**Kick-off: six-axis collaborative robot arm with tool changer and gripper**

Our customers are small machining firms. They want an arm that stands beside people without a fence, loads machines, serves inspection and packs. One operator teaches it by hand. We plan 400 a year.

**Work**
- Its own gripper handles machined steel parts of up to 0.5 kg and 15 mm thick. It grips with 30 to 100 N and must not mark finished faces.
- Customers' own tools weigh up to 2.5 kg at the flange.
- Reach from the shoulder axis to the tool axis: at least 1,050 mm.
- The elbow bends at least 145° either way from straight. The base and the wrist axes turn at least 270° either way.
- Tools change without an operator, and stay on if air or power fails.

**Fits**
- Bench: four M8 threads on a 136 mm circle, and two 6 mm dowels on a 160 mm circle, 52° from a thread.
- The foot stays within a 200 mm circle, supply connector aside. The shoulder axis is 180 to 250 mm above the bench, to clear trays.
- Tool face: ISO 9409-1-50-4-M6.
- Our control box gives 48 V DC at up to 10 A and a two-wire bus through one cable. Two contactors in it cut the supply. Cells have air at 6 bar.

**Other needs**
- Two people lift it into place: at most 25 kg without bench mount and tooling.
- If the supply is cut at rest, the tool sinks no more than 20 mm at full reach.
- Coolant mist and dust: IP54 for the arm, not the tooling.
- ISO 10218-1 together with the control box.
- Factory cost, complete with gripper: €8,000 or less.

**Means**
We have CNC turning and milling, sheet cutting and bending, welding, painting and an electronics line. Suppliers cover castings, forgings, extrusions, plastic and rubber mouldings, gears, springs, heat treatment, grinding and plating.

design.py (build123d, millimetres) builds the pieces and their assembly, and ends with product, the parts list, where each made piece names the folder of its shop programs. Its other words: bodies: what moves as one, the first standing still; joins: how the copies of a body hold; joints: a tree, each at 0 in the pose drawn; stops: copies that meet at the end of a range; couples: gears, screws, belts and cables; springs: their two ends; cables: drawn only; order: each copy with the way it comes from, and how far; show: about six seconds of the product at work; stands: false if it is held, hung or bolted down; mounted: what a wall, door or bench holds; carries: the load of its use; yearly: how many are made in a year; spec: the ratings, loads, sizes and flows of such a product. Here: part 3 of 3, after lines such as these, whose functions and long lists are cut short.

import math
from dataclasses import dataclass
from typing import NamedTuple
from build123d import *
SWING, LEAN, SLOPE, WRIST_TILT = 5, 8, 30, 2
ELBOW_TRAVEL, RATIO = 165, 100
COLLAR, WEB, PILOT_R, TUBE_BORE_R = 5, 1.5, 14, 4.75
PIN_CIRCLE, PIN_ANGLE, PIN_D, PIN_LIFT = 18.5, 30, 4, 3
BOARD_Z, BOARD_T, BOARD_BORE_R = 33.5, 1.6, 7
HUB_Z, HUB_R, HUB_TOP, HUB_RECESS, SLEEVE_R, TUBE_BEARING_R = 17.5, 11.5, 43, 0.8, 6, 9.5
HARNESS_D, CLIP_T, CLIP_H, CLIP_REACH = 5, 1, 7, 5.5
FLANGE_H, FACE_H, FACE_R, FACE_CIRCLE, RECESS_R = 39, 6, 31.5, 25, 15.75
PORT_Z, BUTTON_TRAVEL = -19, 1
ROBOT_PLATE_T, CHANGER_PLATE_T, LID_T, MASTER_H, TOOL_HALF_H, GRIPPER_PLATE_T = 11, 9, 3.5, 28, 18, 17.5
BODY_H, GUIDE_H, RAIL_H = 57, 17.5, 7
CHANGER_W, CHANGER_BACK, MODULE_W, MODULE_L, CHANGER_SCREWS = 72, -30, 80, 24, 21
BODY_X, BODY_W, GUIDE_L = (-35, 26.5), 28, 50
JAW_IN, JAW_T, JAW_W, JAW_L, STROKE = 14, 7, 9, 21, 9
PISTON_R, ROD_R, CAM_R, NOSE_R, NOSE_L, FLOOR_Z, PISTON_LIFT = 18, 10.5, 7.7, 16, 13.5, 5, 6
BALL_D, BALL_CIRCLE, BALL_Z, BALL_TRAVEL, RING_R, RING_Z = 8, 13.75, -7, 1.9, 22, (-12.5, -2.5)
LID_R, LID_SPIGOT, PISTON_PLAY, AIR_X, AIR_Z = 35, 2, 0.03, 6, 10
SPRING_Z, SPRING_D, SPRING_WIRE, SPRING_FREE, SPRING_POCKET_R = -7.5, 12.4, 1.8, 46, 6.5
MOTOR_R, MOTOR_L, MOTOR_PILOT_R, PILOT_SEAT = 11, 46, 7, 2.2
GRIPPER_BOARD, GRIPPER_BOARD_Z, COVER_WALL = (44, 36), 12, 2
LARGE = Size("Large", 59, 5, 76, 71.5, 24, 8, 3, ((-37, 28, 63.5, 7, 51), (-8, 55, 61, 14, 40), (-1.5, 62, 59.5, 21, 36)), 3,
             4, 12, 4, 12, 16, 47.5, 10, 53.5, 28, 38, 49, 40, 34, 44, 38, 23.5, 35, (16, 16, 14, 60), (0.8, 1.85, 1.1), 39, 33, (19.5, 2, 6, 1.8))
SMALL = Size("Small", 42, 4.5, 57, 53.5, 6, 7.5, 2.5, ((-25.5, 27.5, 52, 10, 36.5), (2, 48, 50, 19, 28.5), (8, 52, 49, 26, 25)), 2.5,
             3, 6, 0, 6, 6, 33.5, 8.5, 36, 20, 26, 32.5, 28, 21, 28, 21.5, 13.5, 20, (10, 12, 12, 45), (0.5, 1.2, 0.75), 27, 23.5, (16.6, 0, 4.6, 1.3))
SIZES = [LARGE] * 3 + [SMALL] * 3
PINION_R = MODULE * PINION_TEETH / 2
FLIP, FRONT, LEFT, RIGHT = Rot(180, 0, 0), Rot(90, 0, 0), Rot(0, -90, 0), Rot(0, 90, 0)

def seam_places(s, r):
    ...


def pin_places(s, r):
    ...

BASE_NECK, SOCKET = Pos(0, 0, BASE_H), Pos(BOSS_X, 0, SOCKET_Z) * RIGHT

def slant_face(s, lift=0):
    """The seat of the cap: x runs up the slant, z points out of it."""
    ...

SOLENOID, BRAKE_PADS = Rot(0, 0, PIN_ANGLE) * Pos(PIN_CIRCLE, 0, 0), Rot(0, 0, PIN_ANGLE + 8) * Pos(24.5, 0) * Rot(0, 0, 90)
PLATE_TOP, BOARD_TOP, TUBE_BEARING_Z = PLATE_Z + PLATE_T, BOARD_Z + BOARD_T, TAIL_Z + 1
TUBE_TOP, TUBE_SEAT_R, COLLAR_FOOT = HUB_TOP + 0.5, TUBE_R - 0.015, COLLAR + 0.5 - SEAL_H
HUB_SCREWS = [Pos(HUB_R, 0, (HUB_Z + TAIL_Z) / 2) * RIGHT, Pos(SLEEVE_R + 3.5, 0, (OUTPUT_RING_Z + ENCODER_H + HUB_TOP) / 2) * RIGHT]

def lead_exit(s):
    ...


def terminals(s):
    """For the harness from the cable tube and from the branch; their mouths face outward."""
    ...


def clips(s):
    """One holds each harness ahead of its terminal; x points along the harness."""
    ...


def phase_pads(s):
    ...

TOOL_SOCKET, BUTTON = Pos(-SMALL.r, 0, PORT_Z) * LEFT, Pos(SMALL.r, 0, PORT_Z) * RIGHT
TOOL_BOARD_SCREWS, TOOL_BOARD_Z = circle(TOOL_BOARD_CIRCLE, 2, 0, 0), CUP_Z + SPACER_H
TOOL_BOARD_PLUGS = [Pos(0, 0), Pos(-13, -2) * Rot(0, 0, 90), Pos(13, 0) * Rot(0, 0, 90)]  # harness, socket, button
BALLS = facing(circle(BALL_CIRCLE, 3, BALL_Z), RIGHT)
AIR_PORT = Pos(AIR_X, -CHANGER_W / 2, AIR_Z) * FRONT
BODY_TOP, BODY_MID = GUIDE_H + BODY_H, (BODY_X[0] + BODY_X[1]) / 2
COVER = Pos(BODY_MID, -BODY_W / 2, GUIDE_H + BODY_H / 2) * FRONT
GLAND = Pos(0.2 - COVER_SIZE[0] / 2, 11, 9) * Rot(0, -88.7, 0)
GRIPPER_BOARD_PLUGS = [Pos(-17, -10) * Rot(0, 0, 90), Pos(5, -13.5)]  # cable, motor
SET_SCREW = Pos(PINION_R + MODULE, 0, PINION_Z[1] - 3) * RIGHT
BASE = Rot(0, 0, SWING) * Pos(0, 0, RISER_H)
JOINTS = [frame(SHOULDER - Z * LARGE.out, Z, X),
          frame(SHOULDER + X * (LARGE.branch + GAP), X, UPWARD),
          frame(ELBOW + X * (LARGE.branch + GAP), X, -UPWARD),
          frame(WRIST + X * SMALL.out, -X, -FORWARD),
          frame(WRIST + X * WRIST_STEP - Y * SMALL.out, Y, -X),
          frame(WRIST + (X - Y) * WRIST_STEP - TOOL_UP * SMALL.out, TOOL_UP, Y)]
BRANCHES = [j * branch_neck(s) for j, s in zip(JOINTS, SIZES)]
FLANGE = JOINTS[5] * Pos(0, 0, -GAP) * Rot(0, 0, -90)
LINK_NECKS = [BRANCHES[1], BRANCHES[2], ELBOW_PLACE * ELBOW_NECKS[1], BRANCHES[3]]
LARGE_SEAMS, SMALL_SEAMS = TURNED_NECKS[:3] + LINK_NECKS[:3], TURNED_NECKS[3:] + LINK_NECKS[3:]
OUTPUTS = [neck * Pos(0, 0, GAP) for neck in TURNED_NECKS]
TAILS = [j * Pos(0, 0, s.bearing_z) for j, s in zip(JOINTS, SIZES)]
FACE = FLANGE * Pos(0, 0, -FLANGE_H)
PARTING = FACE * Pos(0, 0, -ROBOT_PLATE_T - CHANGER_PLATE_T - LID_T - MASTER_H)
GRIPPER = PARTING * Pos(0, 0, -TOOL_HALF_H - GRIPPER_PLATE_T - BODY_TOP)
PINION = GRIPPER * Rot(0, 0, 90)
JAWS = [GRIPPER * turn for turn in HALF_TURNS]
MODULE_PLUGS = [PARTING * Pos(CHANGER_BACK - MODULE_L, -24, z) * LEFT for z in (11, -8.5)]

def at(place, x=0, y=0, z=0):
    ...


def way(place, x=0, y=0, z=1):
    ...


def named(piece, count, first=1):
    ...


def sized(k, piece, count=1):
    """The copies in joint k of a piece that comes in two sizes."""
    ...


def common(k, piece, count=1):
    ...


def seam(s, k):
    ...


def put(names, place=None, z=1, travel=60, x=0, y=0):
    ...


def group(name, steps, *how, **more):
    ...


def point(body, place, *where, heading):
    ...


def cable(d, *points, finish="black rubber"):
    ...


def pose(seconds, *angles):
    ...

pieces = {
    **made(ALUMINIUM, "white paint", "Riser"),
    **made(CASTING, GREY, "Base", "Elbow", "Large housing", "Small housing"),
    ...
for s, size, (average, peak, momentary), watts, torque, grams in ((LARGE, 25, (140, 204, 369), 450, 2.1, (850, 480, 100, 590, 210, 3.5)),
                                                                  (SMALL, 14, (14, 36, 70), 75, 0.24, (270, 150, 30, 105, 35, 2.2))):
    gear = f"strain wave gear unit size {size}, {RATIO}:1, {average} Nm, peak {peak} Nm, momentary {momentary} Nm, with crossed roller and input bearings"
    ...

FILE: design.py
def fixed_half(k):
    return [*(c for p in ("housing", "gasket", "cap", "gear case", "output seal", "motor housing", "stator", "brake plate", "drive board") for c in sized(k, p)),
            *sized(k, "gear screw", SIZES[k].gear_screws), *sized(k, "tie screw", 3), *(c for p in ("Bearing outer ring", "Lead bush", "Solenoid") for c in common(k, p)),
            *(c for p in ("Cap screw", "Sealing washer", "Pillar", "Board screw") for c in common(k, p, 3)), *common(k, "Cable clip", 2)]


def output_half(k):
    return [*(c for p in ("gear output", "output flange", "cable tube") for c in sized(k, p)), *sized(k, "flange screw", SIZES[k].flange_screws),
            *(c for p in ("Tube bearing inner ring", "Output encoder hub", "Output encoder ring") for c in common(k, p)), common(k, "Hub screw", 2)[1], *seam(SIZES[k], k % 3)]


def motor_half(k):
    return [*(c for p in ("wave generator", "rotor", "motor shaft", "disc spring") for c in sized(k, p)), common(k, "Hub screw", 2)[0],
            *(c for p in ("Generator nut", "Bearing inner ring", "Brake spacer", "Brake ring", "Lock nut", "Motor encoder hub", "Tube bearing outer ring", "Motor encoder ring") for c in common(k, p))]


def jaw_half(k):
    return [*(c for p in ("Jaw", "Rack", "Finger", "Pad holder", "Pad") for c in common(k, p)), *common(k, "Rack pin", 2), *common(k, "Finger screw", 2), *common(k, "Pad screw", 6)]


LINKS = ["base", "shoulder", "upper arm", "forearm", "wrist 1", "wrist 2", "flange"]

HOUSED, DRIVEN = [LINKS[k] for k in (1, 2, 2, 3, 4, 5)], [LINKS[k] for k in (0, 1, 3, 4, 5, 6)]  # the body with each joint's housing, and with its output flange

bodies = {
    "base": output_half(0),
    "shoulder": fixed_half(0) + output_half(1),
    "upper arm": fixed_half(1) + fixed_half(2) + seam(LARGE, 3) + seam(LARGE, 4) + ["Upper arm-1"],
    "forearm": output_half(2) + fixed_half(3) + seam(LARGE, 5) + seam(SMALL, 3) + ["Elbow-1", "Forearm-1"],
    "wrist 1": output_half(3) + fixed_half(4),
    "wrist 2": output_half(4) + fixed_half(5),
    "flange": [*output_half(5), *(c for p in ("Tool board screw", "Board spacer", "Upper dowel", "Lid screw", "Module screw") for c in named(p, 2)),
               *(c for p in ("Face screw", "Plate screw", "Robot half screw") for c in named(p, 4)),
               *(f"{p}-1" for p in ("Tool flange", "Tool board", "Tool socket", "Tool plug", "Teach button", "Robot plate", "Changer plate", "Changer lid", "Robot half",
                                    "Dowel", "Ball cage", "Locating pin", "Diamond pin", "Air fitting", "Robot module", "Robot module plug", "Piston spring"))],
    "button": ["Teach button cap-1"],
    "piston": ["Piston-1", "Piston seal-1", "Rod seal-1"],
    "tool": [*named("Module screw", 2, 3), *named("Cover screw", 6), *(c for p in ("Tool half screw", "Body screw", "Rail screw", "Stop screw") for c in named(p, 4)),
             *(c for p in ("Pin bush", "Lower dowel", "Board nut", "Motor screw", "Rail", "Stop plate") for c in named(p, 2)),
             *(f"{p}-1" for p in ("Tool half", "Lock ring", "Tool module", "Tool module plug", "Gripper plate", "Gripper body", "Gripper cover", "Gripper board", "Gland", "Gland nut", "Guide block", "Gear motor"))],
    "pinion": ["Pinion-1", "Gear motor shaft-1", "Set screw-1"],
    "right jaw": jaw_half(0),
    "left jaw": jaw_half(1),
    **{f"ball {k + 1}": common(k, "Ball") for k in range(3)},
    **{f"motor {k + 1}": motor_half(k) for k in range(6)},
    **{f"brake {k + 1}": common(k, "Brake pin") for k in range(6)},
}

joins = [["Base plug-1", "Base socket-1", "snap"],
         ["Lock ring-1", "Tool half-1", "press"], ["Dowel-1", "Robot plate-1", "press"],
         *([f"{p}-1", "Robot half-1", "press"] for p in ("Ball cage", "Locating pin", "Diamond pin")),
         *([c, f"{seat}-1", "press"] for p, seat in (("Base dowel", "Riser"), ("Upper dowel", "Changer plate"), ("Lower dowel", "Gripper plate"), ("Pin bush", "Tool half")) for c in named(p, 2)),
         *([c, f"{p}-{k + 1}", "press"] for k in range(2) for c in common(k, "Rack pin", 2) for p in ("Jaw", "Rack"))]
PINNED = [("Base-1", "Large output flange-1"), ("Large housing-1", "Large output flange-2"), ("Elbow-1", "Large output flange-3"),
          ("Large housing-2", "Upper arm-1"), ("Large housing-3", "Upper arm-1"), ("Elbow-1", "Forearm-1")]  # neck and rim of each large seam
joins += [[c, side, "press"] for k, sides in enumerate(PINNED) for c in common(k, "Seam pin", LARGE.seam_pins) for side in sides]
joints, couples = [], []
BENT = LEAN + 90 + SLOPE
TURNS = [1 / RATIO] * 2 + [-1 / RATIO] * 4
TRAVELS = [(-360, 360)] * 2 + [(BENT - ELBOW_TRAVEL, BENT + ELBOW_TRAVEL)] + [(-360, 360)] * 3  # limited by software, for the harness's sake
CLEAR = [{}, {1: 90}, {4: SLOPE, 5: 90}, {6: 180}, {}, {}]  # joints that first swing out of each one's way; in use, software keeps the arm off itself and the bench
for k, (j, n) in enumerate(zip(JOINTS, range(1, 7))):
    joins += [sized(k, "stator") + sized(k, "motor housing") + ["glue"], sized(k, "rotor") + sized(k, "motor shaft") + ["glue"],
              common(k, "Bearing outer ring") + sized(k, "motor housing") + ["glue"], sized(k, "cable tube") + sized(k, "output flange") + ["press"],
              common(k, "Lead bush") + sized(k, "motor housing") + ["press"], sized(k, "output seal") + sized(k, "housing") + ["press"],
              *(common(k, p) + common(k, "Motor encoder hub") + ["glue"] for p in ("Tube bearing outer ring", "Motor encoder ring")),
              common(k, "Output encoder ring") + common(k, "Output encoder hub") + ["glue"], *([c, *sized(k, "brake plate"), "press"] for c in common(k, "Pillar", 3))]
    joints += [{"name": f"J{n}", "type": "hinge", "on": LINKS[k], "moves": LINKS[n], "at": at(j), "axis": way(j), "range": sorted(round(RATIO * a * TURNS[k]) for a in TRAVELS[k])},
               {"name": f"motor {n}", "type": "hinge", "on": HOUSED[k], "moves": f"motor {n}", "at": at(j), "axis": way(j), "range": [RATIO * a for a in TRAVELS[k]],
                "after": {**{f"brake {m}": PIN_LIFT for m in (n, *CLEAR[k])}, **{f"motor {m}": RATIO * a for m, a in CLEAR[k].items()}},
                "holds_by": common(k, "Brake ring") + common(k, "Brake pin")},
               {"name": f"brake {n}", "type": "slide", "on": HOUSED[k], "moves": f"brake {n}", "at": at(TAILS[k] * SOLENOID), "axis": way(j), "range": [0, PIN_LIFT],
                "holds_by": common(k, "Brake pin") + common(k, "Solenoid")}]
    couples += [{"follows": f"J{n}", "drive": f"motor {n}", "ratio": TURNS[k], "between": sized(k, "gear output") + sized(k, "wave generator")}]

CLOSE = math.degrees(STROKE / PINION_R)

UNLOCKED = {"unlock": PISTON_LIFT, **{f"ball {n}": -BALL_TRAVEL for n in (1, 2, 3)}}
joints += [{"name": "teach", "type": "slide", "on": "flange", "moves": "button", "at": at(FLANGE * BUTTON), "axis": way(FLANGE * BUTTON, z=-1), "range": [0, BUTTON_TRAVEL],
            "holds_by": ["Teach button cap-1", "Teach button-1"]},
           # With no tool on, the piston sinks its reserve further, onto the ball cage
           {"name": "unlock", "type": "slide", "on": "flange", "moves": "piston", "at": at(PARTING), "axis": way(PARTING), "range": [0, PISTON_LIFT]},
           *({"name": f"ball {k + 1}", "type": "slide", "on": "flange", "moves": f"ball {k + 1}", "at": at(PARTING * b), "axis": way(PARTING * b), "range": [-BALL_TRAVEL, 0],
              "after": {"unlock": PISTON_LIFT}, "holds_by": [f"Ball-{k + 1}", "Piston-1"]} for k, b in enumerate(BALLS)),
           {"name": "tool", "type": "slide", "on": "flange", "moves": "tool", "at": at(PARTING), "axis": way(PARTING, z=-1), "range": [0, 20], "comes_out": True, "after": UNLOCKED,
            "holds_by": ["Lock ring-1", "Ball-1"]},
           {"name": "grip", "type": "hinge", "on": "tool", "moves": "pinion", "at": at(GRIPPER), "axis": way(GRIPPER), "range": [0, CLOSE], "holds_by": ["Gear motor shaft-1", "Gear motor-1"]},
           *({"name": side, "type": "slide", "on": "tool", "moves": side, "at": at(jaw, JAW_IN), "axis": way(jaw, -1, 0, 0), "range": [0, STROKE]} for side, jaw in zip(("right jaw", "left jaw"), JAWS))]
couples += [{"follows": side, "drive": "grip", "ratio": STROKE / CLOSE, "between": [f"Rack-{k + 1}", "Pinion-1"]} for k, side in enumerate(("right jaw", "left jaw"))]


def joint_steps(k):
    """The drive is stacked aside and slid into its housing from the output end, with the motor's leads in their flute. Both encoder hubs unscrew."""
    j, n, s = JOINTS[k], k + 1, SIZES[k]
    motor_screw, output_screw = common(k, "Hub screw", 2)
    motor_hub = [put(common(k, "Motor encoder hub")), put(common(k, "Tube bearing outer ring") + common(k, "Tube bearing inner ring"), j), put(common(k, "Motor encoder ring"), j)]
    drive = [put(sized(k, "motor housing")), put(common(k, "Lead bush"), j * lead_exit(s), 1, 10),
             put(common(k, "Bearing outer ring") + common(k, "Bearing inner ring"), j, -1), put(sized(k, "stator"), j, -1),
             *group(f"rotor {n}", [put(sized(k, "motor shaft")), put(sized(k, "rotor"), j, -1)], j, -1, 90),
             put(common(k, "Brake spacer"), j), put(common(k, "Brake ring"), j), put(sized(k, "disc spring"), j), put(common(k, "Lock nut"), j),
             put(sized(k, "gear case") + sized(k, "gear output") + sized(k, "wave generator"), j, -1), put(common(k, "Generator nut"), j, -1),
             *group(f"brake {n}", [put(sized(k, "brake plate")), put(common(k, "Pillar", 3), j, -1), put(common(k, "Solenoid") + common(k, "Brake pin"), j)], j),
             put(sized(k, "tie screw", 3), j, 1, 90), *group(f"motor hub {n}", motor_hub, j), put(motor_screw, j * HUB_SCREWS[0], 1, 10),
             put(sized(k, "drive board"), j), put(common(k, "Board screw", 3)[1], j)]
    flange = [put(sized(k, "output flange")), put(sized(k, "cable tube"), j, 1, 20)]
    output_hub = [put(common(k, "Output encoder hub")), put(common(k, "Output encoder ring"), j, -1)]
    return [put(sized(k, "housing")), *group(f"drive {n}", drive, j, -1, 130), put(sized(k, "gear screw", s.gear_screws), j, -1), put(sized(k, "output seal"), j, -1),
            *group(f"output {n}", flange, j, -1, 130), put(sized(k, "flange screw", s.flange_screws), j, -1), *group(f"output hub {n}", output_hub, j),
            put(output_screw, j * HUB_SCREWS[1], 1, 10), put(common(k, "Cable clip", 2), j), put(common(k, "Board screw", 3)[::2], j)]


def seam_steps(s, k):
    neck = (LARGE_SEAMS if s is LARGE else SMALL_SEAMS)[k]
    *fasteners, rubber = seam(s, k)
    return [*(put(c, neck * p, 1, 20) for c, p in zip(fasteners, pin_places(s, s.r) + seam_places(s, s.r))), {"put": [rubber], "in_place": "opened"}]


def cap_steps(k):
    face = JOINTS[k] * slant_face(SIZES[k])
    return [put(sized(k, "gasket"), face), put(sized(k, "cap"), face), put(common(k, "Sealing washer", 3), face), put(common(k, "Cap screw", 3), face)]


def jaw_steps(k):
    jaw = JAWS[k]
    return [put(f"Jaw-{k + 1}"), put(common(k, "Rack pin", 2), jaw, 1, 15), put(f"Rack-{k + 1}", jaw, 1, 15)]


def finger_steps(k):
    jaw, screws = JAWS[k], common(k, "Pad screw", 6)
    finger = [put(f"Pad holder-{k + 1}"), put(f"Pad-{k + 1}", jaw, 0, 20, -1), put(screws[2:], jaw, 0, 20, -1), put(f"Finger-{k + 1}", jaw, 0, 20, 1), put(screws[:2], jaw, 0, 20, 1)]
    return [*group(f"finger {k + 1}", finger, jaw, -1, 40), put(common(k, "Finger screw", 2), jaw, 0, 20, 1)]


robot_half = [put("Robot half-1"), put("Ball cage-1", PARTING), *({"put": [f"Ball-{k + 1}"], "from": way(PARTING * b, z=-1), "travel": 40} for k, b in enumerate(BALLS)),
              put(["Locating pin-1", "Diamond pin-1"], PARTING, -1, 20), *group("piston", [put("Piston-1"), {"put": ["Piston seal-1", "Rod seal-1"], "in_place": "opened"}], PARTING),
              put("Piston spring-1", PARTING), put("Changer lid-1", PARTING), put(named("Lid screw", 2), PARTING),
              put("Air fitting-1", PARTING * AIR_PORT), put(["Robot module-1", "Robot module plug-1"], PARTING * LEFT), put(named("Module screw", 2), PARTING * LEFT)]
cover = [put("Gripper cover-1"), put("Gland-1", GRIPPER * COVER * GLAND), put("Gland nut-1", GRIPPER * COVER * GLAND, -1, 8), put("Gripper board-1", GRIPPER * COVER, -1), put(named("Cover screw", 2, 5), GRIPPER * COVER), put(named("Board nut", 2), GRIPPER * COVER, -1)]
tool = [put("Guide block-1"), *group("gear motor", [put(["Gear motor-1", "Gear motor shaft-1"]), put("Pinion-1", GRIPPER, -1), put("Set screw-1", PINION * SET_SCREW, 1, 10)], GRIPPER), put(named("Motor screw", 2), GRIPPER, -1), put("Gripper body-1", GRIPPER),
        *group("right jaw", jaw_steps(0), GRIPPER, -1), *group("left jaw", jaw_steps(1), GRIPPER, -1), *(put(f"Rail-{k + 1}", jaw, 0, 20, y=1) for k, jaw in enumerate(JAWS)), put(named("Rail screw", 4), GRIPPER, -1),
        *(step for k, jaw in enumerate(JAWS) for step in (put(f"Stop plate-{k + 1}", jaw * RIGHT), put(common(k, "Stop screw", 2), jaw * RIGHT), *finger_steps(k))),
        *group("cover", cover, GRIPPER * COVER), put(named("Cover screw", 4), GRIPPER * COVER),
        *group("gripper plate", [put("Gripper plate-1"), put(named("Lower dowel", 2), GRIPPER)], GRIPPER), put(named("Body screw", 4), GRIPPER),
        *group("tool half", [put("Tool half-1"), put("Lock ring-1", PARTING, -1), put(named("Pin bush", 2), PARTING),
                             put(["Tool module-1", "Tool module plug-1"], PARTING * LEFT), put(named("Module screw", 2, 3), PARTING * LEFT)], PARTING),
        put(named("Tool half screw", 4), PARTING)]
tool_flange = [put("Tool flange-1"), put(named("Board spacer", 2), FLANGE), put("Tool board-1", FLANGE), put(named("Tool board screw", 2), FLANGE),
               put("Tool socket-1", FLANGE * TOOL_SOCKET), put(["Teach button-1", "Teach button cap-1"], FLANGE * BUTTON)]

# The harness is threaded as each seam is closed, and screwed to its terminals before the caps go on; left out of the order
order = [
    put("Riser-1"), put(named("Base dowel", 2), BASE), put("Base-1", BASE), put(named("Base bolt", 4), BASE, 1, 80), put("Dust cap-1", BASE * SOCKET), put("Base socket-1", BASE * SOCKET),
    *group("J1", joint_steps(0), JOINTS[0]), *seam_steps(LARGE, 0),
    *group("J2", joint_steps(1), JOINTS[1]), *seam_steps(LARGE, 1),
    put("Upper arm-1", LINK_NECKS[0]), *seam_steps(LARGE, 3),
    *group("J3", joint_steps(2), LINK_NECKS[1], -1), *seam_steps(LARGE, 4),
    *group("forearm", [put("Elbow-1"), put("Forearm-1", LINK_NECKS[2]), *seam_steps(LARGE, 5)], JOINTS[2], -1), *seam_steps(LARGE, 2),
    *group("J4", joint_steps(3), LINK_NECKS[3], -1), *seam_steps(SMALL, 3),
    *group("J5", joint_steps(4), JOINTS[3], -1), *seam_steps(SMALL, 0),
    *group("J6", joint_steps(5), JOINTS[4], -1), *seam_steps(SMALL, 1),
    *group("tool flange", tool_flange, FLANGE, -1), *seam_steps(SMALL, 2),
    *(step for k in range(6) for step in cap_steps(k)),
    *group("robot plate", [put("Robot plate-1"), put("Dowel-1", FACE)], FACE, -1), put(named("Face screw", 4), FACE, -1),
    *group("changer plate", [put("Changer plate-1"), put(named("Upper dowel", 2), FACE)], FACE, -1), put(named("Plate screw", 4), FACE, -1),
    *group("robot half", robot_half, FACE, -1), put(named("Robot half screw", 4), FACE, -1),
    {"group": "tool", "steps": tool},
    {**put("@tool", FACE, -1), "aside": {"Piston-1": way(PARTING, z=PISTON_LIFT), **{f"Ball-{k + 1}": way(PARTING * b, z=-BALL_TRAVEL) for k, b in enumerate(BALLS)}}},
    put("Tool plug-1", FLANGE * TOOL_SOCKET), put(["Base plug-1", "Plug latch-1"], BASE * SOCKET),
]

OUT, BACK, ALONG, PLUG_TOP = (0, 0, 1), (0, 0, -1), (1, 0, 0), 10


def clipped(k, which):
    """The harness through its clip, over its terminal and round into the mouth"""
    s, body, side = SIZES[k], HOUSED[k], 1 - 2 * which
    clip, terminal = TAILS[k] * clips(s)[which], TAILS[k] * terminals(s)[which]
    return [point(body, clip, -2, 0, CLIP_H, heading=ALONG), point(body, clip, CLIP_REACH + 2, 0, CLIP_H, heading=ALONG),
            point(body, terminal, -8 * side, -7, BOARD_TOP + CLIP_H, heading=(side, -0.2, -0.2)), point(body, terminal, 0, -3.5, BOARD_TOP + 4, heading=(0, 1, 0))]


def from_the_tube(k):
    """The harness from a joint's output end up the cable tube, where it takes the twist, and in a wide sweep to the board"""
    return [point(DRIVEN[k], OUTPUTS[k], 0, 0, -WEB, heading=OUT), point(DRIVEN[k], TAILS[k], 0, 0, TUBE_TOP, heading=OUT),
            point(HOUSED[k], TAILS[k], 9, 1, HUB_TOP + 9, heading=(1, 0.2, 0)), *clipped(k, 0)]


def from_the_branch(k):
    """The harness from a housing's branch up past the motor to the board"""
    return [point(HOUSED[k], TAILS[k], SIZES[k].motor_r + 5, -4, BOARD_Z, heading=(-0.2, -0.3, 1)), *clipped(k, 1)]


def backward(points):
    return [[body, where, [-v for v in heading]] for body, where, heading in points[::-1]]


def leads(k):
    """Three phases from the stator, up the flute and in under the board, and two leads from the solenoid"""
    s, body, tail, hole = SIZES[k], HOUSED[k], TAILS[k], JOINTS[k] * lead_exit(SIZES[k])
    pitch, d = s.phases[2:]
    phases = [cable(d, point(body, hole, 1.1 - 1.6 * abs(n), 0.9 * n, -4.5, heading=OUT), point(body, hole, 1.1 - 1.6 * abs(n), 0.9 * n, 0, heading=OUT),
                    point(body, hole, -5, d * n, 1.6, heading=(-1, 0, 0)), point(body, hole, -4 - PLATE_TOP, d * n, 1.6, heading=(-1, 0, 0)),
                    point(body, tail * phase_pads(s), pitch * n, -4, BOARD_Z - 4, heading=(0.5, 1, 0.3)), point(body, tail * phase_pads(s), pitch * n, 0, BOARD_Z, heading=OUT),
                    finish=f"{colour} plastic") for n, colour in ((-1, "red"), (0, "white"), (1, "blue"))]
    coil = [cable(1, point(body, tail * SOLENOID, 3, n, PLATE_TOP + 12, heading=OUT), point(body, tail * BRAKE_PADS, 1.8 * n, 0, BOARD_Z, heading=OUT)) for n in (-1, 1)]
    return phases + coil


TOOL_BOARD, GRIPPER_BOARD_PLACE = FLANGE * Pos(0, 0, TOOL_BOARD_Z + BOARD_T), GRIPPER * COVER * Pos(0, 0, GRIPPER_BOARD_Z) * FLIP
harness = [[point("base", BASE * SOCKET, 0, 0, -12, heading=BACK), *from_the_tube(0)],
           [*backward(from_the_branch(0)), *from_the_tube(1)],
           [*backward(from_the_branch(1)), point("upper arm", BRANCHES[1], heading=OUT), point("upper arm", BRANCHES[2], heading=BACK), *from_the_branch(2)],
           [*backward(from_the_tube(2)), point("forearm", LINK_NECKS[2], heading=OUT), point("forearm", BRANCHES[3], heading=BACK), *from_the_branch(3)],
           *([*backward(from_the_tube(k)), *from_the_branch(k + 1)] for k in (3, 4)),
           [*backward(from_the_tube(5)), point("flange", TOOL_BOARD * TOOL_BOARD_PLUGS[0], 0, 0, PLUG_TOP - 2, heading=BACK)]]
cables = [
    cable(8, point("base", BASE * SOCKET, 0, 0, 69, heading=OUT), point("base", BASE * SOCKET, 15, 0, 111, heading=(0.7, 0, 1))),  # supply
    cable(6.5, point("flange", FLANGE * TOOL_SOCKET, 0, 0, 43, heading=OUT), point("flange", FLANGE, -133, 13, -12, heading=(0, 1, 0.6)), point("flange", FLANGE, -100, 30, -36, heading=(0.3, 0, -1)),
          point("flange", PARTING, CHANGER_BACK - MODULE_L, 24, MASTER_H / 2, heading=(1, 0, 0))),  # flange to changer
    cable(5, point("tool", MODULE_PLUGS[1], 0, 0, 30, heading=OUT), point("tool", MODULE_PLUGS[1], -5, 0, 48, heading=(-1, 0, -0.3)),
          point("tool", MODULE_PLUGS[1], -25, 0, 27, heading=(-1, 0, -1.2)), point("tool", GRIPPER * COVER * GLAND, 0, 0, 15, heading=BACK),
          point("tool", GRIPPER * COVER * GLAND, 0, 0, -7, heading=BACK), point("tool", GRIPPER_BOARD_PLACE * GRIPPER_BOARD_PLUGS[0], 0, 0, 5.5, heading=BACK)),
    cable(3, point("tool", GRIPPER, 0, 0, GUIDE_H + MOTOR_L, heading=OUT), point("tool", GRIPPER, 0, -BODY_W / 2, BODY_TOP - 10, heading=(0, -1, 0)),
          point("tool", GRIPPER_BOARD_PLACE * GRIPPER_BOARD_PLUGS[1], 0, 0, 5.5, heading=BACK)),
    *(cable(3, point("flange", FLANGE * port, 0, 0, -8, heading=BACK), point("flange", TOOL_BOARD * place, 0, 0, 5.5, heading=BACK))
      for port, place in zip((TOOL_SOCKET, BUTTON), TOOL_BOARD_PLUGS[1:])),
    *(cable(HARNESS_D, *points) for points in harness), *(lead for k in range(6) for lead in leads(k)),
]

product = {
    "name": "Six-axis collaborative robot arm with tool changer and gripper",
    "yearly": 400,
    "pieces": pieces, "bodies": bodies, "joins": joins, "joints": joints, "couples": couples, "cables": cables, "order": order,
    "stops": [{"joint": "unlock", "at": 0, "between": ["Piston-1", "Ball-1"]}, {"joint": "unlock", "at": PISTON_LIFT, "between": ["Piston-1", "Changer lid-1"]},
              {"joint": "grip", "at": 0, "between": ["Jaw-1", "Stop plate-1"]}, {"joint": "grip", "at": CLOSE, "between": ["Pad-1", "Pad-2"]}],
    "springs": [{"copy": "Piston spring-1", "from": ["piston", at(PARTING, z=SPRING_Z)], "to": ["flange", at(PARTING, z=MASTER_H - LID_SPIGOT)]}],
    "show": [{"light": True, "move": {f"brake {n}": PIN_LIFT for n in range(1, 7)}, "seconds": 0.3}, pose(1.1, 0, 28, -15, 13, 0, 0), {"move": {"grip": CLOSE}, "seconds": 0.5},
             pose(1.3, 35, 5, -35, -30, 25, 45), pose(1.1, 70, 28, -15, 13, 0, 90), {"move": {"grip": 0}, "seconds": 0.5}, pose(1.4, 0, 0, 0, 0, 0, 0),
             {"move": {f"brake {n}": 0 for n in range(1, 7)}, "seconds": 0.2}],
    # The 3 kg payload counts the tooling in, which leaves 0.6 kg for the work; all of it is put on the pads
    "carries": [{"on": ["Pad-1", "Pad-2"], "newtons": 30}],
    # The 48 V is safety extra-low voltage from a control box with the fuse and the braking resistor. Its contactors are the second safety channel:
    # they take the supply from motors and brake coils alike, whatever the boards do
    "spec": {"volts": 48, "watts": 200, "mates": [["Tool flange-1", f"PCD {2 * FACE_CIRCLE}"]],
             "work": [{"drive": "grip", "by": "motor", "out": "right jaw", "travel": STROKE, "newtons": 40, "rated": 1000},
                      # The shoulder lifts the level arm on the motor's continuous torque, and accelerates it on the share of the peak that the gear allows
                      *({"drive": "motor 2", "by": "motor", "out": "J2", "travel": 720, "newtons": load, "rated": torque} for load, torque in ((130000, 2100), (160000, 2700))),
                      {"drive": "motor 3", "by": "motor", "out": "J3", "travel": 2 * ELBOW_TRAVEL, "newtons": 50000, "rated": 2100}],
             # The air ends under the piston and leaves by the way it came; "out" is the cylinder's inlet
             "flows": [{"of": "air", "bar": 6, "in": at(PARTING * AIR_PORT, z=-7), "out": at(PARTING * AIR_PORT, z=-20), "bore": 1}],
             # The joints' loads are those while accelerating at full reach
             "loads": [{"joint": "J2", "newton_metres": 160}, {"joint": "J4", "newton_metres": 19}, {"in": "Robot half-1", "bar": 6}]},
    "stands": False, "mounted": ["Riser-1"],
}
